**Kick-off: football robot for the middle-size league**

University teams in the middle-size robot league lose a season building their own players. We will supply one: a wheeled robot that plays football by itself. Volume is four a year, one team.

What it has to do:

- Drive at 1.25 m/s or more, pull away at 1 m/s², and turn on the spot. It need not move sideways.
- Play on indoor carpet over joined boards, up to 2 mm out of level under the robot.
- Take a size 5 ball (220 mm, 430 g) along, know that it has it, and kick it at 2.5 m/s or more. The computer must be able to vary the kick.
- See the ball in every direction without turning, with a plain view ahead as well.
- Run for one hour at an average of 130 W, from 12 V.
- Stop when anyone at the field hits it by hand, within 1 m, and stay stopped until it is deliberately restarted.

Limits:

- Height 800 mm, the league's rule.
- It travels in a case 600 mm square inside.
- 42 kg at most, for two people to lift.

It must house the teams' usual computer: a motherboard 220 mm square, three expansion cards up to 165 mm long and 100 mm high, and a 3.5 inch disk. One card is for wireless; another takes two cameras and no more. The board has one parallel and two serial ports.

The computer and its electronics must come off for bench work without taking the drives apart. Other robots will bump into it during play.

We are a small general workshop for metal, sheet, wood and plastics, with printers and an electronics bench. The usual subcontractors do castings, mouldings, gears, springs and coatings.

## Design

**Two wheels, and keeping them on the carpet**

The brief wants turning on the spot but no sideways motion. Three omnidirectional wheels would give both, at the price of a third motor, gearbox and controller for a move nobody asks for. I take two driven wheels on one axis, 422 mm apart, steered by their speed difference. The front stays free for the ball.

Something must hold the robot level. With a front caster alone, pulling away at 1 m/s² shifts the load point back by a tenth of the height of the centre of mass, some 25 mm at 250 mm high, and a bump from the front adds to it. The mass would have to sit well ahead of the axle, where it unloads the tyres. So there is a caster at each end. If both are rigid, a high spot under one lifts the tyres. I make the front one rigid and put the rear one on a sprung strut. Driving forward, the balls touch 118 mm ahead of the axle and 225 mm behind it. With both on 2 mm high spots the strut needs 2 + 2 × 225/118 = 5.8 mm; it has 8 mm. Its spring gives 20 N on a flat floor and 42 N at full travel, which should leave the tyres 200 N or more between them, an estimate to be tested.

**From 8,500 rpm to walking pace**

A 540-size brushed motor turns at 8,500 rpm on 6 V. On 200 mm wheels, 1.25 m/s is 119 rpm, so the reduction may be 71:1 at most. Two stages of 8:1 with an 18-tooth pinion need a 144-tooth gear. At module 1 that is 146 mm across, and it would hang 27 mm above the floor. Three stages of 18 to 72 teeth give 64:1 with no gear over 74 mm. Top speed is 8,500/64 × π × 0.2/60 = 1.39 m/s.

The motor gives 35 mN m at 6 A and 72 mN m at the driver's limit of 12 A. Times 64 at 86% efficiency, that is 1.9 and 4.0 N m at each wheel, or 38 and 79 N of thrust from the pair. For 38 kg, 79 N is 2.1 m/s² before drag, and 1 m/s² needs 38 N. On 200 N of tyre load, 79 N asks for a friction of 0.4, which rubber on carpet should give.

The last tooth contact carries 4.0/0.036 = 111 N at peak. On an 8 mm face at module 1 with a form factor of 0.3, that is 46 MPa in bending. The flanks govern: 330 MPa at rated torque, and 480 MPa for the few turns of a hard start. Plain C45 endures some 500 MPa, so it will do, hobbed and unhardened. The modules fall to 0.8 and 0.6 toward the motor as the torque falls.

Each train sits in a milled 6061 case, closed by a 12.7 mm side plate that also holds the outer axle bearing. Half the robot's weight, 186 N, acts 31 mm outside that bearing: 5.8 N m, or 34 MPa in the 12 mm axle. In a curve at a side friction of 0.4, the notched key seat sees some 180 MPa; C45 endures about 250 MPa. Two flat bars tie the side plates together below. A slotted disc on each axle's inner end gives the controller its speed.

**The ball sets the heights**

The ball's centre is 110 mm up and its top at 220 mm. The deck's underside is at 220 mm too; where the rim reaches over the ball's back, the ball has already fallen away by 4 mm. The deck is 12 mm plywood, 500 mm across. It weighs about as much as 3 mm aluminium, but takes wood screws, T-nuts and 2 mm deep battery seats straight from the router.

Two plywood forks hang under it on M6 rods, their heights set by nuts. The upper one carries an acetal glide that touches the ball 27 mm above its centre. It is slick, so the ball can roll while it is pushed. A rubber pad on the lower fork stands 2 mm clear and touches only when the ball arrives hard. An infrared beam across the lower fork reports the ball.

For the kick, 2.5 m/s is ½ × 0.43 × 2.5² = 1.3 J. A wound spring would do it, but at one strength unless more mechanism is added. An air cylinder needs filling between matches. A solenoid's strength follows its pulse length, which the computer can set. Straight from 12 V, its 6 ohm coil would draw 2 A, or 3,200 ampere-turns. So two 4,700 µF capacitors, charged to 100 V, hold 47 J and drive about 12 A: 19,200 ampere-turns. Cut off from the board that empties them, they would stay at 100 V. So a 10 kΩ resistor sits across each for good: 4,700 µF × 10 kΩ is 47 s, and after 2 minutes 8 V are left. The two resistors take 2 W from the charger, whose 3.15 A fuse passes 38 W. Silicone holds the round cans in their box, so that they can't turn and pull at their wires.

The head starts 26 mm behind the ball and has 70 mm of stroke. A kick that misses the ball ends on a polyurethane buffer with an estimated 2 kN, so two steel yokes join the acetal cheeks into a box. At the screw holes they carry 2,000/(2 × 31 × 1.9) = 17 MPa. The front cheek bends under (2,000 × 64/4)/(38 × 12.7²/6) = 31 MPa, about what acetal bears under repeated blows. Unless a fatigue sum clears it before release, it must become aluminium.

**An hour of current**

The brief's hour is 130 Wh. A 12 V, 7 Ah lead-acid battery holds 84 Wh, but gives only some 60% of that in an hour. Two would yield 100 Wh and fall short; four yield 200 Wh. Four also lets me split them: the side pair feeds drives and kicker, the nose pair the computer, so a stalled motor can't reset it. They weigh 12 kg and sit directly on the deck.

**Seeing all round with two cameras**

The capture card takes two cameras, which rules out a ring of them, and a panning camera sees one way at a time. So one camera looks up into a convex mirror of 146 mm and the other looks ahead. The mirror hangs from a boom on two M8 posts that end at 788 mm. With posts to 798 mm, the mirror's strap would pass the league's limit by about 5 mm whenever the robot leans back, so the hub between strap and mirror is only 12 mm high. The camera's plate slides 8 mm each way to centre the image.

**Making four a year**

Nothing earns tooling. Plywood is routed. The housing is 5052 sheet, laser-cut and bent, with clinch nuts. Shafts and hubs are turned, and the capacitor box and encoder covers are printed in PA12. Motors, bearings, casters, batteries, connectors and computer parts are bought.

**Two halves and seven plugs**

The drives are built on the bench and bolted under the deck, then forks, kicker, rear leg and batteries follow. The upper half (boards, converter, computer, walls) is wired separately and stands on four pillars. Six round plugs and one power connector join the halves. Motor, encoder and beam plugs have 4, 5 and 3 poles, so none fits a socket of another kind. Their cables loop down at the rear, behind a rolled guard on the deck's rim. To take the upper half to the bench, draw seven plugs and undo the four screws that hold the pillars from below. A label on the power plug says to keep off its socket for 2 minutes, while the kicker's capacitors empty. Nothing else guards the hand yet, so the socket must get contacts that no finger can reach.

A latching stop button stands on the right ledge. It drops a relay that cuts the drives and the kicker's charger, and each driver board then lays a resistor across its motor. Only the start button restores them.

**Check against the brief**

The model that follows still lacks these changes: the new place of the mirror and its camera, the clear tube instead of the posts, the lower roof with its vent clear of the tube, the front camera's tilt, the finger-safe power socket, the second stop button and, unless a fatigue sum clears the acetal one, the kicker's aluminium front cheek. Each of them holds up its release.

- Speed: met, 1.39 m/s at 12 V. The drivers pass at most half the battery's voltage to the 6 V motors, so below 10.8 V it drops under 1.25 m/s. Acceleration: met, 2.1 m/s² before drag. Turning on the spot: met, with the wheels driven opposite ways.
- Floor 2 mm out of level: met, 5.8 of 8 mm of strut travel.
- Taking the ball along: to be tested, above all in curves. Sensing it: met by the beam, which runs 47 mm inside the held ball's back.
- Kick: about 3 m/s estimated; to be tested. Variable strength: met, by pulses of up to 50 ms.
- Sight: ahead, met by a camera 543 mm up. All round, missed straight behind: the roof hides the floor there out to an estimated 2.4 m, the picture ends at some 6 m unless the camera's plate is slid forward, and the posts hide a strip about 3 degrees wide (8 mm at 157 mm from the mirror's middle). The mirror and its camera must move back over the axle, on a clear tube instead of the posts, and the roof must come down close to the cards, with its vent clear of the tube. From there the roof's front edge hides a ball close ahead, so the front camera must tilt down to it; both cameras' sight lines have to be drawn afresh, and the tube tested for reflections and knocks.
- One hour at 130 W from 12 V: met, with about 100 Wh in each pair. The computer's pair gives 66 W (5.5 A), which leaves 64 W for the other.
- Stop: about 0.6 m estimated; to be tested. Reach: missed from the left, where the cover hides the only button; a second must stand on the left ledge. Staying stopped: met on a level floor. There is no friction brake, so the robot can creep on a slope.
- Height: met, 788 mm. While the robot leans back under full acceleration, the front bend of the mirror's strap, 786 mm up and 248 mm ahead of the axle, rises by 248 × sin 2° = 8.7 mm, to about 795 mm. The new mount over the axle must end no higher than 788 mm; the same lean lifts its front edge, some 73 mm ahead of the axle, by 73 × sin 2° = 2.5 mm, to about 791 mm.
- Case: met, 542 by 500 mm. The mirror's rim and the rear guard set the length until the mirror moves back.
- Mass: met, 38 of 42 kg.
- Computer housed (220 mm board, three cards of 165 by 100 mm, disk), and removable without touching the drives (seven plugs, four screws): met. Drawing the power plug can leave the kicker's capacitors at 100 V; their resistors bring them down to 8 V in the 2 minutes that the plug's label asks for.
- Bumps from other robots: to be tested. Until it moves back, the mirror reaches 37 mm ahead of the deck and is the exposed part.

One more point stays open: under full acceleration the robot sits back about 2 degrees onto the strut's stop, which tilts the picture for a moment. The new sight lines must allow for it.

design.py (build123d, millimetres) builds the pieces and their assembly, and ends with product, the parts list, where each made piece names the folder of its shop programs. Its other words: bodies: what moves as one, the first standing still; joins: how the copies of a body hold; joints: a tree, each at 0 in the pose drawn; loose: taken away before the rest moves; stops: copies that meet at the end of a range; couples: gears, screws, belts and cables; rolls: how it runs on the floor; springs: their two ends; cables: drawn only; order: each copy with the way it comes from, and how far; show: about six seconds of the product at work; along: threaded on before the wire is fixed; yearly: how many are made in a year; spec: the ratings, loads, sizes and flows of such a product; drives: what moves each axis; tools: tool points with their payload. Part 1 of 4:

FILE: design.py
"""Middle-size league soccer robot: two driven wheels, two ball casters, a solenoid kicker and a mirror camera.

The axle lies at x = 0; the robot drives toward -x, and its left side is -y.
"""
from math import acos, asin, atan2, copysign, cos, degrees, hypot, radians, sin, sqrt, tan

from build123d import *


LEFT, RIGHT = -1, 1
SIDES = (LEFT, RIGHT)
X, Y, Z = Vector(1, 0, 0), Vector(0, 1, 0), Vector(0, 0, 1)
BASE = (Align.CENTER, Align.CENTER, Align.MIN)
CUT = Mode.SUBTRACT


def polar(r, angle, centre=(0, 0)):
    return centre[0] + r * cos(radians(angle)), centre[1] + r * sin(radians(angle))


def paired(*points):
    """Each point on the left, then on the right."""
    return [(x, side * y) for side in SIDES for x, y in points]


def corners_of(length, width, centre=(0, 0)):
    return [(centre[0] + i * length / 2, centre[1] + j * width / 2) for i in SIDES for j in SIDES]


# ---- stock and standards
PANEL_T, SHELF_T, YOKE_T, GUARD_T, CLAMP_T, STRAP_T, TRAY_T, PLATE_T = 1.52, 1.52, 1.9, 2.28, 3.04, 3.04, 3.04, 12.7
PITCH = {3: 0.5, 4: 0.7, 5: 0.8, 6: 1, 8: 1.25}
CORE = {3: 2.5, 4: 3.3, 5: 4.2, 6: 5, 8: 6.8}
CLEAR = {3: 3.4, 4: 4.5, 5: 5.5, 6: 6.6, 8: 9}
CLINCH_HOLE = {3: 4.2, 4: 5.4, 8: 10.5}
LEAD_IN, SPOT_LEAD_IN = 0.5, 0.3
WASHER_T, KEEL_WASHER_T, TIMBER_WASHER_T = 1.6, 1.2, 3  # ISO 7089 and ISO 7093 M6, ISO 7093 M5, DIN 440 M8

# ---- deck
DECK_D, DECK_T, DECK_Z = 500, 12, 220
DECK_TOP = DECK_Z + DECK_T
GUARD_SPAN, GUARD_Z, GUARD_H, GUARD_HOLE = 100, 213, 76, 4
GUARD_SCREW_ANGLES = (-46, -23, 0, 23, 46)
PILOT_D, PILOT_DEPTH = 2.5, 17
SOCKET_D, SOCKETS = 16, paired((210, 48), (198, 84), (180, 118))
DUCT, DUCT_D = (-30, 0), 32
FUSE_BLOCK, FUSE_SCREWS = (95, 0), paired((95, 42))
POWER_AT, POWER_BLOCK, POWER_SEAM, POWER_TOP, POWER_SCREW_Y = (175, 0), (30, 44), 24, 52, 28  # the connector between the two modules
POWER_SCREWS = paired((POWER_AT[0], POWER_SCREW_Y))
TNUT_D, CASTER_NUT_D = 6.5, 10
SINK_D, SINK_DEPTH = 19, 5  # the drives' screws lie flush, so that the batteries slide over them

# ---- drives
WHEEL_D, WHEEL_W, TYRE_T = 200, 22, 6
AXLE_Z, FACE_Y = WHEEL_D / 2, 176  # FACE_Y: where gear case and side plate meet
# gear case, shafts, hub and encoder
TRAIN_ANGLE = 30
PINION_TEETH, GEAR_TEETH, BACKLASH = 18, 72, 0.06
MODULE_1, MODULE_2, MODULE_3 = 0.6, 0.8, 1  # three stages of 4:1 give 64:1
STAGE = GEAR_TEETH / PINION_TEETH
SLOW_X = MODULE_3 * (PINION_TEETH + GEAR_TEETH) / 2
FAST_X = SLOW_X + MODULE_2 * (PINION_TEETH + GEAR_TEETH) / 2
MOTOR_X = FAST_X + MODULE_1 * (PINION_TEETH + GEAR_TEETH) / 2
CASE_R, CASE_END_R, CASE_WALL, CASE_DEPTH, CASE_H = 49, 32, 10, 24, 34
MOTOR_D, MOTOR_L, MOTOR_SHAFT, MOTOR_BOSS = 36, 50, 3.175, 13  # 540-size can
MOTOR_Z = -CASE_H
MOTOR_SCREWS = paired((MOTOR_X, 12.5))
AXLE_D, AXLE_BEARING, AXLE_BEARING_W, AXLE_PASS = 12, 28, 8, 25  # bearing 6001
LAY_D, LAY_BEARING, LAY_BEARING_W, LAY_RELIEF = 8, 19, 6, 15  # bearing 698
LAY_AXES = [(SLOW_X, 0), (FAST_X, 0)]
ANVIL_HOLE, CAP_H, CAP_T, CAP_GRIP = 14, 3, 0.5, 0.1  # a way for the press's anvil behind each layshaft bearing, closed by a cap DIN 443
END_PLAY, JOURNAL_OVER, GEAR_SEAT, GEAR_GRIP = 0.3, 0.006, 11, 0.03
SLOW_PINION, FAST_PINION, MOTOR_PINION = (-22.5, -13.5), (-12, -4), (-22.5, -14)
FIRST_GEAR = dict(module=MODULE_1, width=5, hub_d=15, hub=4, bore=GEAR_SEAT)
SECOND_GEAR = dict(module=MODULE_2, width=7, hub_d=18, hub=2, bore=GEAR_SEAT)
OUTPUT_GEAR = dict(module=MODULE_3, width=8, hub_d=22, hub=6, bore=AXLE_D)
SPACER_D, SPACER_BORE, SPACER_L = 16.5, AXLE_D + 0.1, 2
COLLAR_D, COLLAR_L, AXLE_IN, AXLE_OUT = 16, 8, -38, 38
KEY_W, KEY_L, KEY_SEAT, KEYWAY_TO, KEYS_Z = 4, 12, 2.5, 7.8, (-15, 17)  # DIN 6885 A 4 x 4
HUB_Z, HUB_D, HUB_FLANGE_D, HUB_FLANGE_T, HUB_PILOT_D, HUB_PILOT_L = 10, 23, 54, 7, 20, 3.5
WHEEL_Z, WHEEL_WEB, WHEEL_RIM = 24, 10, 8
WEB_Z = WHEEL_Z + WHEEL_W - WHEEL_WEB
DRIVE_PIN_D, DRIVE_PINS = 6, paired((0, 19))
DISC_D, DISC_T, DISC_PILOT, DISC_SLOTS, SLOT_W, SLOT_R = 60, 0.61, 7, 64, 1.2, (23, 28)
PICKUP_H, PICKUP_SCREWS = 10.5, paired((-35, 9))
HOOD_D, HOOD_H, HOOD_WALL, HOOD_SCREWS, HOOD_OUTLET = 90, 17, 2, paired((18, 31)), (-30, 0)
CASE_TAPER = degrees(asin((CASE_R - CASE_END_R) / MOTOR_X))
CASE_SCREWS = paired(polar(CASE_R - CASE_WALL / 2, 135), *[polar(CASE_R - CASE_WALL / 2 - s * sin(radians(CASE_TAPER)), 90 - CASE_TAPER, (s, 0)) for s in (30, 100)])
CASE_DOWEL_D, CASE_DOWELS = 4, [(CASE_WALL / 2 - CASE_R, 0), (MOTOR_X + CASE_END_R - CASE_WALL / 2, 0)]

# ---- chassis
PLATE_TOP = DECK_Z - AXLE_Z
PLATE_OUTLINE = [(-88, PLATE_TOP), (-88, -50, 10), (84, -50, 10), (128, 32, 20), (128, PLATE_TOP)]
PLATE_WINDOW = ((-36, 75), 64, 32, 8)  # centre, length, height, corner
PLATE_SCREWS_X = (-75, -5, 40, 85)
PLATE_SCREWS = paired(*[(x, FACE_Y + PLATE_T / 2) for x in PLATE_SCREWS_X])
BAR_W, BAR_T, BAR_X, BAR_SCREW_PITCH, KEEL_SCREW_Y = 38.1, 12.7, 59, 19, 42

# ---- fork and rear shelf
BALL_D, BALL_X = 220, -279  # size 5
FORK_Z, FORK_T, UPPER_FORK_Z, THIN_PLY = 66, 12, 142, 9
FORK_R, FORK_DEPTH, FORK_CENTRE = 113, 70, (-285, 0)
PAD_W, PAD_T, PAD_SPAN = 5, 8, 90
GLIDE_W, GLIDE_T, GLIDE_PILOT = 22, 4.76, 2.1  # the ball is pushed by this slick edge, and so rolls; the rubber pad below only damps its arrival
GLIDE_SCREWS = [polar(FORK_R + 15, a) for a in (-38, 0, 38)]
FORK_TIP = FORK_CENTRE[0] + FORK_R - FORK_DEPTH
LOWER_FORK = [(FORK_TIP, 121, 4), (-205, 132, 40), (-168, 165, 10), (-90, 165, 10), (-84, 58, 15), (80, 58, 10)]
UPPER_FORK = [(-210, 103, 4), (-166, 165, 10), (-90, 165, 10)]
FORK_RODS, SHELF_RODS = paired((-155, 122), (-130, 148), (-104, 151)), paired((148, 100), (180, 58))
ROD_TOP, FORK_ROD_L, SHELF_ROD_L, FLANGE_NUT_H = DECK_TOP + 9, 185, 145, 6
BEAM_X, BEAM_SLOT_W, BEAM_SLOT_END, BEAM_SLOT_R, BEAM_DEPTH, BEAM_Y, BEAM_L = -222, 8, 119, 2.5, 8, 103, 13
KEEL_SCREWS = paired((-BAR_X, KEEL_SCREW_Y), (BAR_X, KEEL_SCREW_Y))
BAR_Z = FORK_Z - BAR_T / 2
BAR_SCREWS = [(side * BAR_X + k * BAR_SCREW_PITCH / 2, BAR_Z - AXLE_Z) for side in SIDES for k in SIDES]
REAR_SHELF_Z, REAR_SHELF = 106, [(134, 114, 8), (166, 114, 15), (235, 15, 20)]
LEG_X, LEG_D, LEG_PILOT_D, LEG_PILOT_L = 208, 50.8, 12, 6
LEG_Z = REAR_SHELF_Z + THIN_PLY
CASTER_X, CASTER_H, CASTER_D, CASTER_TRAIL, CASTER_STEM = -135, 63, 50, 17, 25
FOOT_Z, SPIGOT_D, SPIGOT_L, FOOT_SCREWS = 68, 30, 26, [polar(20.5, a) for a in (-60, 60, 180)]
# the rear caster's strut gives 8 mm under 20 to 42 N, so that the tyres keep 200 N or more on an uneven floor
STRUT_D, STRUT_TRAVEL, STRUT_HEAD, STRUT_PEG, STRUT_FLATS = 20, 8, (25, 4), (12, 6), (17, 4.5)
BUSH_D, BUSH_L, BUSH_SEAT = 23, 15, 15.5  # ISO 3547 20 x 23 x 15
STRUT_SPRING_D, STRUT_WIRE, STRUT_COILS, STRUT_SPRING_L, STRUT_SPRING_FREE, STRUT_SPRING_HOLE = 16, 1.5, 6, 30, 37, 18
SPIGOT_TOP = REAR_SHELF_Z + SPIGOT_L
STRUT_SEAT = SPIGOT_TOP + STRUT_HEAD[1]

# ---- kicker
KICK_Z, STROKE, PLUNGER_D = BALL_D / 2, 70, 19.05
COIL_X, COIL_L, COIL_D = -105, 100, 58
CHEEK_W, CHEEK_T, CHEEK_SCREW_Y = 2 * (KICK_Z - FORK_Z - FORK_T), 12.7, 22
CHEEKS_X = (COIL_X - CHEEK_T, COIL_X + COIL_L)
CHEEK_SCREWS = paired(*[(x + CHEEK_T / 2, CHEEK_SCREW_Y) for x in CHEEKS_X])
YOKE_EDGES, YOKE_ROWS = (-12, 30), (-4, 22)  # from the plunger's axis
YOKE_SCREWS = [(x + CHEEK_T / 2, z) for x in CHEEKS_X for z in YOKE_ROWS]
BOBBIN_D, BOBBIN_END_D, BOBBIN_BORE, BOBBIN_TAIL = 28.575, 26, 19.5, 28
BUFFER_D, BUFFER_T, BUFFER_GRIP, HEAD_D, HEAD_RIM, HEAD_DOME = 25, 12, 0.55, 36, 5, 8
HEAD_X, IRON_X = CHEEKS_X[0] - BUFFER_T, -25
CROWN_X = HEAD_X - HEAD_RIM - HEAD_DOME
RUN_UP = CROWN_X - BALL_X - BALL_D / 2
SPRING_X, SPRING_D, SPRING_WIRE, SPRING_L = CHEEKS_X[1] + CHEEK_T, 34, 2, BOBBIN_TAIL + STROKE + BUFFER_T
SPRING_COILS, SPRING_FREE = 11, 119
RING_X, RING_D, RING_T = SPRING_X + SPRING_L, 42, 4.76
CAN_D, CAN_L, CAN_X, CAN_Y, CAN_TERMINAL_Y = 63.5, 105, 52, 37.5, 14
CAN_BOX_X, CAN_BOX_WALL, CAN_BOX_SCREWS = 24, 3, [(38, 0), (150, 0)]

# ---- lower housing
NOSE_X, NOSE_Y, NOSE_ANGLE, WALL_Y, REAR_X = -208, 76, 30, 155, 164
NOSE_L = (WALL_Y - NOSE_Y) / sin(radians(NOSE_ANGLE))
SKIRT_Z, TRAY_Z, LEDGE_Z, PANEL_FOOT_Z = 335, 338, 490, DECK_TOP + 2
PANEL_LEG_X, RETURN_Y, LEDGE_X, UPSTAND_H = 116, 131, -194, 21
FRONT_LEG_Y, WING_L, WING_SCREW_S, WING_SCREWS_Z = (22, 62), 28, 16, (355, 470)
PILLAR_W, PILLAR_BOLTS = 19.05, (28, 78)
FRONT_PILLAR, REAR_PILLAR = (NOSE_X + PANEL_T + PILLAR_W / 2, 35), (137, WALL_Y - PANEL_T - PILLAR_W / 2)
PILLARS = paired(FRONT_PILLAR, REAR_PILLAR)
FAN_W, FAN_T, FAN_HOLES, FAN_BORE, FAN_S, FAN_Z = 80, 25, 71.5, 76, 113, 388  # standard 80 mm fan
INLET_S, INLET_Z = 130, 394  # the charging socket, in the right nose wall
RECESS, RECESS_W, RECESS_DEPTH, RECESS_SCREW_X = (45, 391), 50, 14, 37
ROCKER_UP, START_UP = 10, -12  # main switch and start button, from the recess's middle
BUTTON = (104, 118)  # the stop button stands on the right ledge, open to a palm from above
FLAP_W, FLAP_BEND_Z, FLAP_L, FLAP_ANGLE, FLAP_SCREW = 300, 460, 116, 10, (142, 474)
STAY_W, STAY_TOP, STAY_SCREW = 40, 94, (12, 105)  # the tray's tongue holds the flap's lower edge; lengths count down the flap
TIE_W, TIE_SCREW_Y = 112, 40  # front panel and flap carry the cover's two ends

# ---- batteries: 12 V 7 Ah, 151 x 65 x 94, each size +-1. They are charged in place. To renew them, unscrew a stop: the side battery
# slides out over the rim of its seat, and the nose battery follows through the same bay, drawn by its strap with its leads on
CELL_L, CELL_W, CELL_H, CELL_POCKET, POCKET_R, CELL_PLAY = 151, 65, 94, 2, 3.3, 0.9
CELL_Z, SIDE_CELL_X, SIDE_CELL_Y, NOSE_CELL_S = DECK_TOP - CELL_POCKET, 37.5, 79, 79.5
TAB_X, TAB_Y, TAB_H, RECEPTACLE_H = -63.5, 20.5, 6, 7.5
CLAMP_W, CLAMP_X, CLAMP_GAP, CLAMP_FOOT, CLAMP_LIP, CLAMP_SCREWS = 60, 0, 3.2, 28, 22, paired((-19, 15))
CUSHION_W, CUSHION_L, CUSHION_FREE, CUSHION_FITTED = 15, 50, 6, 4.5  # soft foam, 40 kPa at this squeeze
PULL_W, PULL_L, PULL_LOOP, PULL_AT = 20, 60, 20, (14.5, 45)
STOP_X, STOP_L, STOP_FOOT, STOP_H, STOP_T, STOP_HEEL = 17.5, 68, 38.1, 19.05, 3.175, SIDE_CELL_Y + CELL_H + 0.3
STOP_HOLES = [(-22.5, 30), (22.5, 30)]

# ---- electronics
BOARD_T, BOARD_HOLE, BOARD_EDGE, STANDOFF_L = 1.6, 3.2, 4.5, 10
DRIVER, KICKER_BOARD, INTERFACE = (90, 70), (70, 120), (90, 92)
DRIVER_AT, KICKER_BOARD_AT, INTERFACE_AT = paired((110, 85)), (27, 0), (110, 0)
TRAY_TOP, BOARD_Z = TRAY_Z + TRAY_T, TRAY_Z + STANDOFF_L
DRIVER_PLUGS = dict(supply=(-38, 0), motor=(38, 0), control=(-29, 30))
KICKER_PLUGS = dict(supply=(-6, 53), control=(26, 22), capacitors=(-27, 12), coil=(-27, -18))
INTERFACE_PLUGS = dict(supply=(-26, 40), run=(-26, -40), kicker=(-39, 20), left_driver=(2, -40), right_driver=(2, 40), left_encoder=(39, -27), right_encoder=(39, 27),
                       emitter=(39, -8), receiver=(39, 8), parallel=(-37, -14), serial_1=(23, -17), serial_2=(23, 17))
CONVERTER, CONVERTER_AT, CONVERTER_SCREWS = (97, 159, 38), (-104, 0), corners_of(70, 120)
RELAY, RELAY_AT, RELAY_TAB = (50, 34, 28), (-30, 110), -34
TRAY_END, GRIP_X, GRIPS_Y, GRIP_HOLE, GRIP_LAND, GRIP_CABLE = REAR_X - 5, 169, (118, 55, 37), 11.1, 10, 5
GRIPS = paired(*[(GRIP_X, y) for y in GRIPS_Y])
TRAY_OUTLINE = [(NOSE_X + 2, NOSE_Y - 4, 3), (-71, WALL_Y - 5, 3), (120, WALL_Y - 5), (124, WALL_Y - 2), (TRAY_END, WALL_Y - 2, 3), (TRAY_END, GRIPS_Y[0] + GRIP_LAND),
                (GRIP_X + GRIP_LAND, GRIPS_Y[0] + GRIP_LAND, 4), (GRIP_X + GRIP_LAND, GRIPS_Y[0] - GRIP_LAND, 4), (TRAY_END, GRIPS_Y[0] - GRIP_LAND), (TRAY_END, GRIPS_Y[1] + GRIP_LAND),
                (GRIP_X + GRIP_LAND, GRIPS_Y[1] + GRIP_LAND, 4), (GRIP_X + GRIP_LAND, GRIPS_Y[2] - GRIP_LAND, 4), (TRAY_END, GRIPS_Y[2] - GRIP_LAND)]
POST_D, POSTS, SHELF_Z = 12.7, paired((-175, 62), (100, 130)), 432
SHELF_TOP, SHELF_OUTLINE = SHELF_Z + SHELF_T, [(-188, 72, 5), (-80, 140, 5), (112, 140, 5)]
MAINBOARD_W, MAINBOARD_X, MAINBOARD_Z = 220, 2, SHELF_Z + STANDOFF_L  # Baby-AT
MAINBOARD_SCREWS = corners_of(200, 200)
MAINBOARD_POST_D, PROCESSOR = 5.4, (-61, -61)
SHELF_FAN_AT = (-15, -95)  # it blows the lower storey's air up past the processor, and out of the roof
SLOT_PITCH, CARD_SEAT, CARD_H, CARD_OFFSET = 20.32, 7, 100, 7  # PCI; bracket and sockets lie on the component side
CARDS_Y = (-SLOT_PITCH, 0, SLOT_PITCH)
WINDOWS_Y = [y + CARD_OFFSET for y in CARDS_Y]
FRAME_X, FRAME_W, FRAME_TOP, FRAME_LIP, FRAME_WINDOW, CARD_SCREW_X = 118, 84, 556, 18, (14, 78), 129
DISK, DISK_X, DISK_SCREWS, DISK_MOUNT = (147, 101.6, 26), -92, paired((-44, 47.6), (32.2, 47.6)), 6  # 3.5 inch drive, SFF-8301
DISK_THREAD, DISK_PITCH, DISK_SCREW_L = 3.5, 0.794, 4  # 6-32 UNC
MOUNT_D, MOUNT_HOLE, MOUNT_TOP, SHOULDER_D = 11, 7, 2.5, 4.8  # the disk hangs in rubber grommets, on shoulder screws
SHOULDER_L = DISK_MOUNT + SHELF_T + MOUNT_TOP
BRACKET_X, BRACKET_W, BRACKET_TOP, BRACKET_SCREWS, FRONT_CAMERA_X = -118, 44, 506, paired((-136, 12)), -150

# ---- upper cover, cameras and mirror
COVER_Y, COVER_X, COVER_Z, EAVE_Z, RIDGE_X, SLOPE, ROOF_FALL = 62, -197, LEDGE_Z + 1.6, 583, 22, 25, 11
RIDGE_Z = EAVE_Z + (RIDGE_X - COVER_X) * tan(radians(SLOPE))
COVER_PROFILE = [(REAR_X, COVER_Z), (REAR_X, RIDGE_Z - (REAR_X - RIDGE_X) * tan(radians(ROOF_FALL))), (RIDGE_X, RIDGE_Z), (COVER_X, EAVE_Z), (COVER_X, COVER_Z)]
COVER_SCREW_Z = LEDGE_Z + 12
COVER_SCREWS = [(x, COVER_SCREW_Z) for x in (-165, -17, 131)]
CAMERA_D, CAMERA_H, CAMERA_S, CAMERA_WINDOW = 54, 37, 42, (46, 60)
TRIPOD_D, TRIPOD_PITCH, TRIPOD_L, TRIPOD_DEPTH = 6.35, 1.27, 7.94, 5.5  # 1/4-20 UNC, ISO 1222
LENS_SEAT, LENS_D, LENS_PITCH, LENS_L = CAMERA_D / 2 + 3, 12, 0.5, 6  # M12 lens mount
CRADLE_S, CRADLE_W, CRADLE_H, CRADLE_SCREW_S, CAMERA_LEAD_S, CAMERA_LEAD_D = (4, 108), 66, 26, 94, 76, 10
SLIDE_S, SLIDE_W, SLIDE_SCREWS, SLIDE_SHIFT = (4, 118), 112, paired((25, 48), (100, 48)), 8  # the camera's plate shifts along the slope, to centre the image
SLIDE_OPENING, VENT_OPENING = ((67, 0), 82, 24), ((199, 0), 42, 50)  # centre, length and width
VENT_S, VENT_W, VENT_H, VENT_T = (171, 227), 70, 7, 0.91
ANTENNA_Z, ANTENNA_SCREW_Y, LABEL, LABEL_S = 596, 22, (80, 62, 0.5), 72
MASTS_X, MAST_L, MAST_TOP, MAST_HOLE = (-57, 36), 180, 788, 10
BRIDGE_X, BRIDGE_TOP, BRIDGE_H = (-75, 54), 622, 24
BOOM_W, BOOM_X, BOOM_Z, BOOM_HOLE, STRAP_SCREWS_X = 11.112, (-172, 48), 770, 8.2, (-146, -162)
STRAP_W, STRAP_START, STRAP_KNEE, STRAP_ARM, STRAP_REACH, STRAP_DROP, STRAP_FOOT = 16, -138, -179, 34, 36, 48, 15
MIRROR_D, MIRROR_DEPTH, MIRROR_RIM, MIRROR_TILT, MIRROR_HUB = 146, 26, 4, 6, (34, 8, 10, 12)  # hub: flange, its height, neck, whole height
MIRROR_BOSS, MIRROR_HOLLOW = 18, [(138, 4), (124, 9), (106, 14), (84, 19), (56, 23)]  # diameter and depth of each step of the hollow back


# ---------------------------------------------------------------- places
def at(point, z_dir=Z, x_dir=None):
    return Plane(origin=point, x_dir=x_dir, z_dir=z_dir).location


def point(place, x=0, y=0, z=0):
    return (place * Pos(x, y, z)).position


def drive(side):
    """On the axle at the gear case's joint face: x toward the motor, z toward the wheel."""
    return at((0, side * FACE_Y, AXLE_Z), side * Y, (cos(radians(TRAIN_ANGLE)), 0, sin(radians(TRAIN_ANGLE))))


def on_plate(x, y):
    """A point of the gear case, on the side plate."""
    return polar(hypot(x, y), degrees(atan2(y, x)) + TRAIN_ANGLE)


def nose(side, s, inward=0):
    """In plan: s along the tapered wall from the front corner, and inward from its outer face."""
    x, y = polar(inward, NOSE_ANGLE - 90, polar(s, NOSE_ANGLE, (NOSE_X, NOSE_Y)))
    return x, side * y


def nose_along(side):
    return Vector(cos(radians(NOSE_ANGLE)), side * sin(radians(NOSE_ANGLE)), 0)


def nose_out(side):
    return Vector(-sin(radians(NOSE_ANGLE)), side * cos(radians(NOSE_ANGLE)), 0)


def kick(x):
    return at((x, 0, KICK_Z), X, Y)


def side_cell(side):
    return at((SIDE_CELL_X, side * SIDE_CELL_Y, CELL_Z + CELL_W / 2), side * Y, -side * X)


def nose_cell(side):
    return at((*nose(side, NOSE_CELL_S, CELL_W / 2), CELL_Z), Z, -nose_along(side))


def board_holes(size, centre=(0, 0)):
    return corners_of(size[0] - 2 * BOARD_EDGE, size[1] - 2 * BOARD_EDGE, centre)


def shifted(points, by):
    return [(x + by[0], y + by[1]) for x, y in points]


FLIP = Rot(180, 0, 0)
LOW_CLAMPS = [at((CLAMP_X, side * SIDE_CELL_Y, DECK_TOP), Z, side * Y) for side in SIDES]
HIGH_CLAMPS = [at((*nose(side, NOSE_CELL_S, CELL_W), DECK_TOP), Z, nose_out(side)) for side in SIDES]
STOPS = [at((STOP_X, side * STOP_HEEL, DECK_TOP), Z, side * X) for side in SIDES]
CLAMP_HOLES = [tuple(point(place, *p))[:2] for place in LOW_CLAMPS + HIGH_CLAMPS for p in CLAMP_SCREWS]
STOP_SCREWS = [tuple(point(place, *p))[:2] for place in STOPS for p in STOP_HOLES]
BOARD_SCREWS = [p for size, centre in ((DRIVER, DRIVER_AT[0]), (DRIVER, DRIVER_AT[1]), (KICKER_BOARD, KICKER_BOARD_AT), (INTERFACE, INTERFACE_AT)) for p in board_holes(size, centre)]
RELAY_SCREW = (RELAY_AT[0] + RELAY_TAB, RELAY_AT[1])
WALL_FAN = at((*nose(LEFT, FAN_S, PANEL_T), FAN_Z), nose_out(LEFT), nose_along(LEFT))
SHELF_FAN = Pos(*SHELF_FAN_AT, SHELF_Z - FAN_T) * FLIP
FAN_SCREWS = corners_of(FAN_HOLES, FAN_HOLES)
INLET_AT = at((*nose(RIGHT, INLET_S), INLET_Z), nose_out(RIGHT), nose_along(RIGHT))
FLAP_AT = Pos(REAR_X, 0, FLAP_BEND_Z) * Rot(0, 90 - FLAP_ANGLE, 0)  # on the flap's inner face: x down it, z outward
FLAP_OUT, STAY_SCREWS = Plane(FLAP_AT).z_dir, [FLAP_AT * Pos(STAY_SCREW[1], side * STAY_SCREW[0], 0) for side in SIDES]
SLOPE_AT = Pos(COVER_X, 0, EAVE_Z) * Rot(0, -SLOPE, 0)
ROOF_AT = Pos(RIDGE_X, 0, RIDGE_Z) * Rot(0, ROOF_FALL, 0)
SLOPE_UP, ROOF_UP = Plane(SLOPE_AT).z_dir, Plane(ROOF_AT).z_dir
STRAP_AT = Pos(STRAP_KNEE, 0, BOOM_Z + BOOM_W / 2)
STEM = Rot(0, MIRROR_TILT, 0) * Pos(-STRAP_ARM, 0, 0)
MIRROR_UP = Plane(STEM).z_dir
RECESS_AT = at((RECESS[0], PANEL_T - WALL_Y, RECESS[1]), -Y, X)
START_AT = RECESS_AT * Pos(0, START_UP, -RECESS_DEPTH)
CASTERS = [Pos(x, 0, CASTER_H) for x in (CASTER_X, LEG_X)]
CANS = [at((CAN_X, side * CAN_Y, DECK_Z - CAN_D / 2), X, -Z) for side in SIDES]


# ---------------------------------------------------------------- features
def shape(corners, plane=Plane.XY):
    """A closed outline through (x, y) or (x, y, radius)."""
    with BuildSketch(plane) as sketch:
        Polygon(*[c[:2] for c in corners], align=None)
        for c in corners:
            if len(c) > 2:
                fillet(sketch.vertices().sort_by_distance((c[0], c[1], 0))[0], c[2])
    return sketch.sketch


def symmetric(half):
    return [*half, *[(c[0], -c[1], *c[2:]) for c in reversed(half)]]


def faces_of_strip(points, t):
    """The corners of both faces of a strip that is bent at a radius of its thickness; the metal lies left of the points."""
    ways = [degrees(atan2(b[1] - a[1], b[0] - a[0])) for a, b in zip(points, points[1:])]
    near, far = [points[0]], [polar(t, ways[0] + 90, points[0])]
    for p, a, b in zip(points[1:], ways, ways[1:]):
        turn = (b - a + 180) % 360 - 180
        near.append((*p, 2 * t if turn > 0 else t))
        far.append((*polar(t / cos(radians(turn / 2)), a + turn / 2 + 90, p), t if turn > 0 else 2 * t))
    return near + [points[-1]], far + [polar(t, ways[-1] + 90, points[-1])]


def strip(points, t, plane=Plane.XY):
    near, far = faces_of_strip(points, t)
    return shape(near + far[::-1], plane)


def turned(profile, mode=Mode.ADD):
    """A ring or shaft about z from its (radius, z) corners."""
    revolve(shape(profile, Plane.XZ), Axis.Z, mode=mode)


def rod(d, z0, z1, centres=((0, 0),), mode=Mode.ADD):
    with Locations(*[(x, y, min(z0, z1)) for x, y in centres]):
        Cylinder(d / 2, abs(z1 - z0), align=BASE, mode=mode)


def block(x, y, z, mode=Mode.ADD):
    with Locations((sum(x) / 2, sum(y) / 2, sum(z) / 2)):
        Box(abs(x[1] - x[0]), abs(y[1] - y[0]), abs(z[1] - z[0]), mode=mode)


def holes(d, points, along, depth, tip=False):
    """Holes that enter at the points; with tip they end in a drill's point of 118 degrees."""
    with Locations(*[at(p, along) for p in points]):
        Cylinder(d / 2, depth, align=BASE, mode=CUT)
        if tip:
            with Locations((0, 0, depth)):
                Cone(d / 2, 0, d / 2 / tan(radians(59)), align=BASE, mode=CUT)


def tapped(size, points, along, depth):
    """Blind threads, drilled three pitches deeper."""
    holes(size, points, along, depth)
    holes(CORE[size], points, along, depth + 3 * PITCH[size], tip=True)


def pierce(d, points, t):
    rod(d, 0, t, points, CUT)


def level(points, z):
    return [(x, y, z) for x, y in points]


def mouth(d, centre, z, way, c=LEAD_IN):
    """The lead-in of a bore that opens at z and runs the given way."""
    with Locations(at((*centre, z), way * Z)):
        Cone(d / 2 + c, d / 2, c, align=BASE, mode=CUT)


def shaft_profile(steps, z, c=LEAD_IN):
    """The outside of a turned piece from z on: steps of (diameter, end), with both ends chamfered."""
    corners = []
    for d, end in steps:
        corners += [(d / 2, z), (d / 2, end)]
        z = end
    (r0, z0), (r1, z1) = corners[0], corners[-1]
    return [(r0 - c, z0), (r0, z0 + c), *corners[1:-1], (r1, z1 - c), (r1 - c, z1)] if c else corners


def solid(profile):
    return [(0, profile[0][1]), *profile, (0, profile[-1][1])]


def hollow(profile, bore, c=LEAD_IN):
    z0, z1, r = profile[0][1], profile[-1][1], bore / 2
    return [*profile, (r + c, z1), (r, z1 - c), (r, z0 + c), (r + c, z0)] if c else [*profile, (r, z1), (r, z0)]


def tip_d(module, teeth):
    return module * (teeth + 2)


def toothed(module, teeth, z):
    """A 20 degree involute spur gear's outline, with a tooth on +x."""
    pitch = module * teeth / 2
    base, root, tip = pitch * cos(radians(20)), pitch - 1.25 * module, pitch + module
    involute = lambda r: degrees(tan(acos(base / r)) - acos(base / r))
    half = lambda r: 90 / teeth - degrees(BACKLASH / 2 / pitch) + involute(pitch) - involute(max(r, base))
    low = max(base, root)
    flank = (low, (2 * low + tip) / 3, tip)
    edges = []
    for k in range(teeth):
        a, step = 360 * k / teeth, 360 / teeth
        rise, fall = [polar(r, a - half(r)) for r in flank], [polar(r, a + half(r)) for r in reversed(flank)]
        edges += [Edge.make_three_point_arc(*rise), Edge.make_three_point_arc(rise[-1], polar(tip, a), fall[0]), Edge.make_three_point_arc(*fall),
                  Edge.make_three_point_arc(polar(root, a + half(root)), polar(root, a + step / 2), polar(root, a + step - half(root)))]
        if low > root:
            edges += [Edge.make_line(polar(root, a - half(root)), rise[0]), Edge.make_line(fall[-1], polar(root, a + half(root)))]
    with BuildSketch(Plane.XY.offset(z)) as sketch:
        add(Face(Wire(edges)))
    return sketch.sketch


def keyway(z0, z1):
    block((0, KEYWAY_TO), (-KEY_W / 2, KEY_W / 2), (z0, z1), CUT)


def case_outline(inset=0, z=0):
    big, small, a = CASE_R - inset, CASE_END_R - inset, 90 - CASE_TAPER
    with BuildSketch(Plane.XY.offset(z)) as sketch:
        with BuildLine():
            ThreePointArc(polar(big, a), (-big, 0), polar(big, -a))
            Line(polar(big, -a), polar(small, -a, (MOTOR_X, 0)))
            ThreePointArc(polar(small, -a, (MOTOR_X, 0)), (MOTOR_X + small, 0), polar(small, a, (MOTOR_X, 0)))
            Line(polar(small, a, (MOTOR_X, 0)), polar(big, a))
        make_face()
    return sketch.sketch


def rounded_plate(length, width, r, t, centre=(0, 0), z=0, turn=0, mode=Mode.ADD):
    with BuildSketch(Plane.XY.offset(z)) as sketch:
        with Locations(centre):
            RectangleRounded(length, width, r, rotation=turn)
    extrude(sketch.sketch, t, mode=mode)


def ring(outer, bore, t):
    with BuildPart() as part:
        rod(outer, 0, t)
        pierce(bore, [(0, 0)], t)
    return part.part


def mirrored(piece, plane):
    with BuildPart() as part:
        mirror(piece, plane)
    return part.part


# ---------------------------------------------------------------- deck, fork and chassis
DECK_HOLES = [(CLEAR[6], PLATE_SCREWS + FORK_RODS + SHELF_RODS + PILLARS), (TNUT_D, CLAMP_HOLES + STOP_SCREWS), (CLEAR[4], CAN_BOX_SCREWS), (PILOT_D, FUSE_SCREWS + POWER_SCREWS),
              (SOCKET_D + 0.3, SOCKETS), (LEG_PILOT_D + 0.2, [(LEG_X, 0)]), (DUCT_D, [DUCT])]
CELL_POCKETS = [((SIDE_CELL_X, side * (SIDE_CELL_Y + CELL_H / 2)), CELL_L + 2 * CELL_PLAY, CELL_H + 2 * CELL_PLAY, 0) for side in SIDES]
CELL_POCKETS += [(nose(side, NOSE_CELL_S, CELL_W / 2), CELL_L + 2 * CELL_PLAY, CELL_W + 2 * CELL_PLAY, side * NOSE_ANGLE) for side in SIDES]


def make_deck():
    with BuildPart() as part:
        rod(DECK_D, 0, DECK_T)
        for centre, length, width, turn in CELL_POCKETS:  # seats of the batteries
            rounded_plate(length, width, POCKET_R, CELL_POCKET, centre, DECK_T - CELL_POCKET, turn, CUT)
        for d, points in DECK_HOLES:
            pierce(d, points, DECK_T)
        holes(SINK_D, level(PLATE_SCREWS, DECK_T), -Z, SINK_DEPTH)
        for a in GUARD_SCREW_ANGLES:
            holes(PILOT_D, [(*polar(DECK_D / 2, a), DECK_T / 2)], (*polar(-1, a), 0), PILOT_DEPTH, tip=True)
    return part.part


def fork_outline(half):
    with BuildSketch() as sketch:
        add(shape(symmetric(half)))
        with Locations(FORK_CENTRE):
            Circle(FORK_R + PAD_W, mode=CUT)
    return sketch.sketch


LOWER_FORK_HOLES = [(CLEAR[6], FORK_RODS), (CLEAR[5], KEEL_SCREWS + CHEEK_SCREWS), (CASTER_NUT_D, [(CASTER_X, 0)])]
BEAM_SLOT = ((BEAM_X, 0), BEAM_SLOT_W, 2 * BEAM_SLOT_END, BEAM_SLOT_R)


def make_lower_fork():
    with BuildPart() as part:
        extrude(fork_outline(LOWER_FORK), FORK_T)
        rounded_plate(*BEAM_SLOT[1:], BEAM_DEPTH, BEAM_SLOT[0], FORK_T - BEAM_DEPTH, mode=CUT)
        for d, points in LOWER_FORK_HOLES:
            pierce(d, points, FORK_T)
    return part.part


UPPER_FORK_HOLES = [(CLEAR[6], FORK_RODS), (GLIDE_PILOT, shifted(GLIDE_SCREWS, FORK_CENTRE))]


def make_upper_fork():
    with BuildPart() as part:
        extrude(fork_outline(UPPER_FORK), THIN_PLY)
        for d, points in UPPER_FORK_HOLES:
            pierce(d, points, THIN_PLY)
    return part.part


def fork_edge(width, t):
    section = shape([(FORK_R, 0), (FORK_R + width, 0), (FORK_R + width, t), (FORK_R, t)], Plane.XZ.rotated((0, 0, -PAD_SPAN / 2)))
    revolve(section, Axis.Z, PAD_SPAN)


def make_fork_pad():
    with BuildPart() as part:
        fork_edge(PAD_W, PAD_T)
    return part.part


def make_fork_glide():
    with BuildPart() as part:
        fork_edge(GLIDE_W, GLIDE_T)
        fillet(part.edges().filter_by(Axis.Z), 4)
        pierce(CLEAR[3], GLIDE_SCREWS, GLIDE_T)
    return part.part


REAR_SHELF_HOLES = [(CLEAR[6], SHELF_RODS), (SPIGOT_D + 0.2, [(LEG_X, 0)]), (CLEAR[4], shifted(FOOT_SCREWS, (LEG_X, 0)))]


def make_rear_shelf():
    with BuildPart() as part:
        extrude(shape(symmetric(REAR_SHELF)), THIN_PLY)
        for d, points in REAR_SHELF_HOLES:
            pierce(d, points, THIN_PLY)
    return part.part


def seat_profile(d, z, depth, hole):
    """A bored seat that opens at z, from its lead-in to the hole in its floor; a negative depth runs downward."""
    return [(d / 2 + LEAD_IN, z), (d / 2, z + copysign(LEAD_IN, depth)), (d / 2, z + depth), (hole / 2, z + depth)]


LEG_L, LEG_TAP, LEG_FOOT_TAP, LEG_SPRING_DEPTH = DECK_Z - LEG_Z, 29, 15, STRUT_SEAT + STRUT_SPRING_L - LEG_Z
LEG_PROFILE = shaft_profile([(LEG_D, LEG_L), (LEG_PILOT_D, LEG_L + LEG_PILOT_L)], 0)
LEG_SEAT = seat_profile(SPIGOT_D, 0, STRUT_SEAT + STRUT_TRAVEL - LEG_Z, STRUT_SPRING_HOLE)


def make_leg():
    with BuildPart() as part:
        turned([*LEG_PROFILE, (0, LEG_L + LEG_PILOT_L), (0, LEG_SPRING_DEPTH), (STRUT_SPRING_HOLE / 2, LEG_SPRING_DEPTH), *reversed(LEG_SEAT)])
        tapped(8, [(0, 0, LEG_L + LEG_PILOT_L)], -Z, LEG_TAP)
        tapped(4, level(FOOT_SCREWS, 0), Z, LEG_FOOT_TAP)
    return part.part


FOOT_L, FOOT_TOP, FOOT_BORE = REAR_SHELF_Z - FOOT_Z, SPIGOT_TOP - FOOT_Z, STRUT_D + 1
FOOT_PROFILE = shaft_profile([(LEG_D, FOOT_L), (SPIGOT_D - 0.06, FOOT_TOP)], 0)
FOOT_SEATS = {-1: seat_profile(BUSH_D, 0, BUSH_SEAT, FOOT_BORE), 1: seat_profile(BUSH_D, FOOT_TOP, -BUSH_SEAT, FOOT_BORE)}


def make_foot():
    with BuildPart() as part:
        turned([*FOOT_PROFILE, *FOOT_SEATS[1], *reversed(FOOT_SEATS[-1])])
        pierce(CLEAR[4], FOOT_SCREWS, FOOT_L)
    return part.part


STRUT_L, STRUT_TAP = SPIGOT_TOP - CASTER_H, CASTER_STEM + 2
STRUT_PROFILE = shaft_profile([(STRUT_D - 0.05, STRUT_L), (STRUT_HEAD[0], STRUT_L + STRUT_HEAD[1]), (STRUT_PEG[0], STRUT_L + STRUT_HEAD[1] + STRUT_PEG[1])], 0)


def make_caster_strut():
    with BuildPart() as part:
        turned(solid(STRUT_PROFILE))
        tapped(8, [(0, 0, 0)], Z, STRUT_TAP)
        for side in SIDES:  # flats for the spanner
            block((-STRUT_D, STRUT_D), (side * STRUT_FLATS[0] / 2, side * STRUT_D), (0, STRUT_FLATS[1]), CUT)
    return part.part


def make_caster_spring():
    return ring(STRUT_SPRING_D, STRUT_SPRING_D - 2 * STRUT_WIRE, STRUT_SPRING_L)


def make_guard():
    r = DECK_D / 2
    with BuildPart() as part:
        section = shape([(r, 0), (r + GUARD_T, 0), (r + GUARD_T, GUARD_H), (r, GUARD_H)], Plane.XZ.rotated((0, 0, -GUARD_SPAN / 2)))
        revolve(section, Axis.Z, GUARD_SPAN)
        for a in GUARD_SCREW_ANGLES:
            holes(GUARD_HOLE, [(*polar(r - 1, a), DECK_Z + DECK_T / 2 - GUARD_Z)], (*polar(1, a), 0), GUARD_T + 2)
    return part.part


PLATE_TAP = 19


def side_plate_blank():
    with BuildSketch() as sketch:
        add(shape(PLATE_OUTLINE))
        with Locations(PLATE_WINDOW[0]):
            RectangleRounded(*PLATE_WINDOW[1:], mode=CUT)
    return sketch.sketch


def make_left_side_plate():
    with BuildPart() as part:
        extrude(side_plate_blank(), PLATE_T)
        pierce(AXLE_PASS, [(0, 0)], PLATE_T)
        rod(AXLE_BEARING, 0, AXLE_BEARING_W, mode=CUT)
        mouth(AXLE_BEARING, (0, 0), 0, 1)
        for centre in (on_plate(SLOW_X, 0), on_plate(FAST_X, 0)):
            rod(LAY_BEARING, 0, LAY_BEARING_W + END_PLAY, [centre], CUT)
            rod(LAY_RELIEF, 0, LAY_BEARING_W + 1, [centre], CUT)
            mouth(LAY_BEARING, centre, 0, 1)
        pierce(CLEAR[4], [on_plate(*p) for p in CASE_SCREWS], PLATE_T)
        pierce(CASE_DOWEL_D + 0.02, [on_plate(*p) for p in CASE_DOWELS], PLATE_T)
        pierce(CLEAR[6], BAR_SCREWS, PLATE_T)
        tapped(6, [(x, PLATE_TOP, PLATE_T / 2) for x in PLATE_SCREWS_X], -Y, PLATE_TAP)
    return part.part


def make_right_side_plate():
    return mirrored(make_left_side_plate(), Plane.XY)


BAR_TAP = 15


def make_cross_bar():
    with BuildPart() as part:
        Box(BAR_W, 2 * FACE_Y, BAR_T)
        for side in SIDES:
            tapped(6, [(k * BAR_SCREW_PITCH / 2, side * FACE_Y, 0) for k in SIDES], -side * Y, BAR_TAP)
        holes(5, level(paired((0, KEEL_SCREW_Y)), BAR_T / 2), -Z, BAR_T)
    return part.part


# ---------------------------------------------------------------- drive
CASE_TAP, DOWEL_DEPTH = 10, 8


def make_gear_case():
    floor = -CASE_DEPTH
    with BuildPart() as part:
        extrude(case_outline(), CASE_H, -Z)
        extrude(case_outline(CASE_WALL), CASE_DEPTH, -Z, mode=CUT)
        rod(AXLE_PASS, 0, -CASE_H, mode=CUT)
        rod(AXLE_BEARING, 0, floor - AXLE_BEARING_W - END_PLAY, mode=CUT)
        mouth(AXLE_BEARING, (0, 0), floor, -1)
        for centre in LAY_AXES:
            rod(LAY_BEARING, 0, floor - LAY_BEARING_W, [centre], CUT)
            rod(LAY_RELIEF, 0, floor - LAY_BEARING_W - 1, [centre], CUT)
            mouth(LAY_BEARING, centre, floor, -1)
            rod(ANVIL_HOLE, 0, -CASE_H, [centre], CUT)
            mouth(ANVIL_HOLE, centre, -CASE_H, 1)
        rod(MOTOR_BOSS + 0.03, 0, -CASE_H, [(MOTOR_X, 0)], CUT)
        mouth(MOTOR_BOSS + 0.03, (MOTOR_X, 0), -CASE_H, 1)
        rod(CLEAR[3], floor, -CASE_H, MOTOR_SCREWS, CUT)
        rod(3, floor, -CASE_H, PICKUP_SCREWS + HOOD_SCREWS, CUT)
        tapped(4, level(CASE_SCREWS, 0), -Z, CASE_TAP)
        holes(CASE_DOWEL_D - 0.02, level(CASE_DOWELS, 0), -Z, DOWEL_DEPTH)
        holes(CASE_DOWEL_D - 0.2, level(CASE_DOWELS, 0), -Z, DOWEL_DEPTH + 2, tip=True)
    return part.part


def gear_profile(module, width, hub_d, hub, bore):
    return shaft_profile([(tip_d(module, GEAR_TEETH), width), (hub_d, width + hub)], 0, 0)


def gear(module, width, hub_d, hub, bore, keyed=False):
    with BuildPart() as part:
        extrude(toothed(module, GEAR_TEETH, 0), width, Z)
        rod(hub_d, width, width + hub)
        pierce(bore, [(0, 0)], width + hub)
        mouth(bore, (0, 0), width + hub, -1, SPOT_LEAD_IN)
        if keyed:
            keyway(0, width + hub)
    return part.part


def make_first_gear():
    return gear(**FIRST_GEAR)


def make_second_gear():
    return gear(**SECOND_GEAR)


def make_output_gear():
    return gear(**OUTPUT_GEAR, keyed=True)


PINION_BORE, PINION_L = MOTOR_SHAFT - 0.015, MOTOR_PINION[1] - MOTOR_PINION[0]


def make_motor_pinion():
    with BuildPart() as part:
        extrude(toothed(MODULE_1, PINION_TEETH, 0), PINION_L, Z)
        pierce(PINION_BORE, [(0, 0)], PINION_L)
    return part.part


def layshaft_profile(pinion, d):
    journal, seat, end = LAY_D + JOURNAL_OVER, GEAR_SEAT + GEAR_GRIP, LAY_BEARING_W - 0.3
    return shaft_profile([(journal, -CASE_DEPTH), (seat, pinion[0]), (d, pinion[1]), (seat, 0), (journal, end)], -CASE_DEPTH - end)


def layshaft(module, pinion):
    with BuildPart() as part:
        turned(solid(layshaft_profile(pinion, GEAR_SEAT + 1)))
        extrude(toothed(module, PINION_TEETH, pinion[0]), pinion[1] - pinion[0], Z)
    return part.part


def make_fast_layshaft():
    return layshaft(MODULE_2, FAST_PINION)


def make_slow_layshaft():
    return layshaft(MODULE_3, SLOW_PINION)


AXLE_FIT, AXLE_TAP = AXLE_D - 0.02, 13
AXLE_PROFILE = [(DISC_PILOT / 2, AXLE_IN - 0.5), (DISC_PILOT / 2, AXLE_IN), *shaft_profile([(AXLE_FIT, -COLLAR_L), (COLLAR_D, 0), (AXLE_FIT, AXLE_OUT)], AXLE_IN)]


def make_axle():
    with BuildPart() as part:
        turned(solid(AXLE_PROFILE))
        with BuildSketch(Plane.YZ.offset(AXLE_D / 2)):
            with Locations(*[(0, z) for z in KEYS_Z]):
                SlotOverall(KEY_L, KEY_W, rotation=90)
        extrude(amount=-KEY_SEAT, mode=CUT)
        tapped(5, [(0, 0, AXLE_OUT)], -Z, AXLE_TAP)
        tapped(4, [(0, 0, AXLE_PROFILE[0][1])], Z, AXLE_TAP - 2)
    return part.part


def make_spacer():
    return ring(SPACER_D, SPACER_BORE, SPACER_L)


HUB_L = WEB_Z - HUB_Z

HUB_PROFILE = shaft_profile([(HUB_D, HUB_L - HUB_FLANGE_T), (HUB_FLANGE_D, HUB_L), (HUB_PILOT_D - 0.04, HUB_L + HUB_PILOT_L)], 0)


def make_hub():
    with BuildPart() as part:
        turned(hollow(HUB_PROFILE, AXLE_D, 0))
        mouth(AXLE_D, (0, 0), 0, 1, SPOT_LEAD_IN)
        keyway(0, HUB_L + HUB_PILOT_L)
        holes(DRIVE_PIN_D - 0.02, level(DRIVE_PINS, HUB_L), -Z, HUB_FLANGE_T)
    return part.part


RIM_R, RECESS_Z, DRIVE_PIN_DEPTH = WHEEL_D / 2 - TYRE_T, WHEEL_W - WHEEL_WEB, 6
WHEEL_OUTSIDE = shaft_profile([(2 * RIM_R, WHEEL_W)], 0)
WHEEL_INSIDE = [(RIM_R - WHEEL_RIM, 0), (RIM_R - WHEEL_RIM, RECESS_Z), (HUB_PILOT_D / 2 + LEAD_IN, RECESS_Z), (HUB_PILOT_D / 2, RECESS_Z + LEAD_IN),
                (HUB_PILOT_D / 2, RECESS_Z + HUB_PILOT_L + 0.5), (CLEAR[5] / 2, RECESS_Z + HUB_PILOT_L + 0.5)]


def make_wheel():
    with BuildPart() as part:
        turned([*WHEEL_OUTSIDE, (CLEAR[5] / 2, WHEEL_W), *reversed(WHEEL_INSIDE)])
        holes(DRIVE_PIN_D + 0.1, level(DRIVE_PINS, RECESS_Z), Z, DRIVE_PIN_DEPTH, tip=True)
    return part.part


def make_tyre():
    return ring(WHEEL_D, 2 * RIM_R, WHEEL_W)


def make_encoder_disc():
    with BuildPart() as part:
        with BuildSketch():
            Circle(DISC_D / 2)
            Circle(DISC_PILOT / 2 + 0.05, mode=CUT)
            with PolarLocations(sum(SLOT_R) / 2, DISC_SLOTS):
                Rectangle(SLOT_R[1] - SLOT_R[0], SLOT_W, mode=CUT)
        extrude(amount=DISC_T)
    return part.part


def make_encoder_cover():
    with BuildPart() as part:
        rod(HOOD_D, 0, HOOD_H)
        fillet(part.edges().sort_by(Axis.Z)[-1], HOOD_WALL)
        rod(HOOD_D - 2 * HOOD_WALL, 0, HOOD_H - HOOD_WALL, mode=CUT)
        rod(8, 0, HOOD_H - HOOD_WALL, HOOD_SCREWS)
        pierce(CLEAR[3], HOOD_SCREWS, HOOD_H)
        pierce(6, [HOOD_OUTLET], HOOD_H)
    return part.part


# ---------------------------------------------------------------- kicker
CHEEK_BORE, CHEEK_TAP, YOKE_TAP = BOBBIN_END_D + 0.4, 15, 12


def make_cheek():
    with BuildPart() as part:
        rounded_plate(CHEEK_W, CHEEK_W, 2, CHEEK_T)
        pierce(CHEEK_BORE, [(0, 0)], CHEEK_T)
        tapped(5, [(side * CHEEK_SCREW_Y, -CHEEK_W / 2, CHEEK_T / 2) for side in SIDES], Y, CHEEK_TAP)
        for side in SIDES:
            tapped(5, [(side * CHEEK_W / 2, y, CHEEK_T / 2) for y in YOKE_ROWS], -side * X, YOKE_TAP)
    return part.part


def make_yoke():
    """Two of them make a box of the cheeks, which takes the 2 kN of a kick that misses the ball."""
    with BuildPart() as part:
        rounded_plate(COIL_L + 2 * CHEEK_T, YOKE_EDGES[1] - YOKE_EDGES[0], 2, YOKE_T, (COIL_X + COIL_L / 2, sum(YOKE_EDGES) / 2))
        pierce(CLEAR[5], YOKE_SCREWS, YOKE_T)
    return part.part


BOBBIN_PROFILE = shaft_profile([(BOBBIN_END_D, 0), (BOBBIN_D, COIL_L), (BOBBIN_END_D, COIL_L + CHEEK_T + BOBBIN_TAIL)], -CHEEK_T)


def make_bobbin():
    with BuildPart() as part:
        turned(hollow(BOBBIN_PROFILE, BOBBIN_BORE, 0))
    return part.part


def make_winding():
    return ring(COIL_D, BOBBIN_D, COIL_L - 1)  # 218 m of wire, wound in layers on the bobbin


STUD_L, PLUNGER_TAP = 36, 20
KICK_ROD_L, IRON_L = IRON_X - HEAD_X, RING_X - IRON_X
DOME_R = (HEAD_D ** 2 / 4 + HEAD_DOME ** 2) / (2 * HEAD_DOME)
KICK_ROD_PROFILE = [(HEAD_D / 2, -HEAD_RIM), (HEAD_D / 2, 0), (PLUNGER_D / 2, 0), (PLUNGER_D / 2, KICK_ROD_L - LEAD_IN), (PLUNGER_D / 2 - LEAD_IN, KICK_ROD_L)]
IRON_PROFILE = shaft_profile([(PLUNGER_D, IRON_L)], 0)


def make_kick_rod():
    crown = (0, -HEAD_RIM - HEAD_DOME)
    with BuildPart() as part:
        with BuildSketch(Plane.XZ):
            with BuildLine():
                Polyline(*KICK_ROD_PROFILE, (0, KICK_ROD_L), crown)
                RadiusArc(crown, KICK_ROD_PROFILE[0], -DOME_R)
            make_face()
        revolve(axis=Axis.Z)
        tapped(8, [(0, 0, KICK_ROD_L)], -Z, PLUNGER_TAP)
    return part.part


def make_plunger_iron():
    with BuildPart() as part:
        turned(solid(IRON_PROFILE))
        tapped(8, [(0, 0, 0)], Z, PLUNGER_TAP)
        tapped(8, [(0, 0, IRON_L)], -Z, PLUNGER_TAP)
    return part.part


def make_tail_ring():
    return ring(RING_D, 8.2, RING_T)


def make_buffer():
    return ring(BUFFER_D, PLUNGER_D - BUFFER_GRIP, BUFFER_T)


def make_return_spring():
    return ring(SPRING_D, SPRING_D - 2 * SPRING_WIRE, SPRING_L)


def make_capacitor_box():
    trough, end = CAN_D / 2 + 0.2, CAN_X + CAN_L + 0.3
    half, depth = CAN_Y + trough + CAN_BOX_WALL, CAN_D + CAN_BOX_WALL
    with BuildPart() as part:
        extrude(shape([(-half, 0), (-half, -depth, 34), (half, -depth, 34), (half, 0)], Plane.YZ.offset(CAN_BOX_X)), end + CAN_BOX_WALL - CAN_BOX_X, X)
        for y in (-CAN_Y, CAN_Y):
            for r, x0, x1 in ((trough, CAN_X - 0.3, end), (trough - 6, CAN_BOX_X + CAN_BOX_WALL, CAN_X)):  # the can's bed, and the room for its terminals
                holes(2 * r, [(x0, y, trough - CAN_D)], X, x1 - x0)
                block((x0, x1), (y - r, y + r), (trough - CAN_D, 0), CUT)
            holes(6, [(CAN_BOX_X, y + k * CAN_TERMINAL_Y, -CAN_D / 2) for k in SIDES], X, CAN_BOX_WALL)
            block((CAN_X + 22, end - 22), (y * 0.6, y * 2.2), (-depth, -16), CUT)  # cooling window
        holes(3.3, level(CAN_BOX_SCREWS, 0), -Z, 16)
    return part.part


# ---------------------------------------------------------------- battery holders and pillars
def battery_clamp(height):
    web, top = -CLAMP_GAP, height - CELL_POCKET + CUSHION_FITTED
    with BuildPart() as part:
        extrude(strip([(-CLAMP_FOOT, 0), (web, 0), (web, top), (CLAMP_LIP, top)], CLAMP_T, Plane.XZ), CLAMP_W / 2, both=True)
        pierce(CLEAR[5], CLAMP_SCREWS, CLAMP_T)
    return part.part


def make_low_clamp():
    return battery_clamp(CELL_W)


def make_high_clamp():
    return battery_clamp(CELL_H)


def make_cushion():
    """Drawn free. It presses the battery into its seat with 30 N, and gives enough to draw it out by hand."""
    with BuildPart() as part:
        rounded_plate(CUSHION_W, CUSHION_L, 1, CUSHION_FREE)
    return part.part


def make_battery_stop():
    t = STOP_T
    with BuildPart() as part:
        extrude(shape([(0, 0), (STOP_FOOT, 0), (STOP_FOOT, t), (t, t), (t, STOP_H), (0, STOP_H)], Plane.YZ), STOP_L / 2, both=True)
        pierce(CLEAR[5], STOP_HOLES, t)
    return part.part


PILLAR_L, PILLAR_TAP, POST_L, POST_TAP = TRAY_Z - DECK_TOP, 16, SHELF_Z - TRAY_TOP, 13


def make_pillar():
    with BuildPart() as part:
        Box(PILLAR_W, PILLAR_W, PILLAR_L, align=BASE)
        tapped(6, [(0, 0, 0)], Z, PILLAR_TAP)
        tapped(6, [(0, 0, PILLAR_L)], -Z, PILLAR_TAP)
        holes(5, [(PILLAR_W / 2, 0, z) for z in PILLAR_BOLTS], -X, PILLAR_W)
    return part.part


def make_shelf_post():
    with BuildPart() as part:
        rod(POST_D, 0, POST_L)
        tapped(5, [(0, 0, 0)], Z, POST_TAP)
        tapped(5, [(0, 0, POST_L)], -Z, POST_TAP)
    return part.part


# ---------------------------------------------------------------- trays and boards
def make_tray():
    heel, top = REAR_X + (FLAP_BEND_Z - TRAY_Z) * tan(radians(FLAP_ANGLE)), point(FLAP_AT, STAY_TOP)
    with BuildPart() as part:
        extrude(shape(symmetric(TRAY_OUTLINE)), TRAY_T)
        extrude(strip([(TRAY_END, 0), (heel, 0), (top.X, top.Z - TRAY_Z)], TRAY_T, Plane.XZ), STAY_W / 2, both=True)
        holes(CLINCH_HOLE[4], [place.position - TRAY_Z * Z for place in STAY_SCREWS], -FLAP_OUT, TRAY_T)
        for d, points in ((CLEAR[6], PILLARS), (CLEAR[5], POSTS), (CLINCH_HOLE[3], BOARD_SCREWS), (CLEAR[3], shifted(CONVERTER_SCREWS, CONVERTER_AT)),
                          (CLINCH_HOLE[4], [RELAY_SCREW]), (DUCT_D, [DUCT]), (GRIP_HOLE, GRIPS)):
            pierce(d, points, TRAY_T)
    return part.part
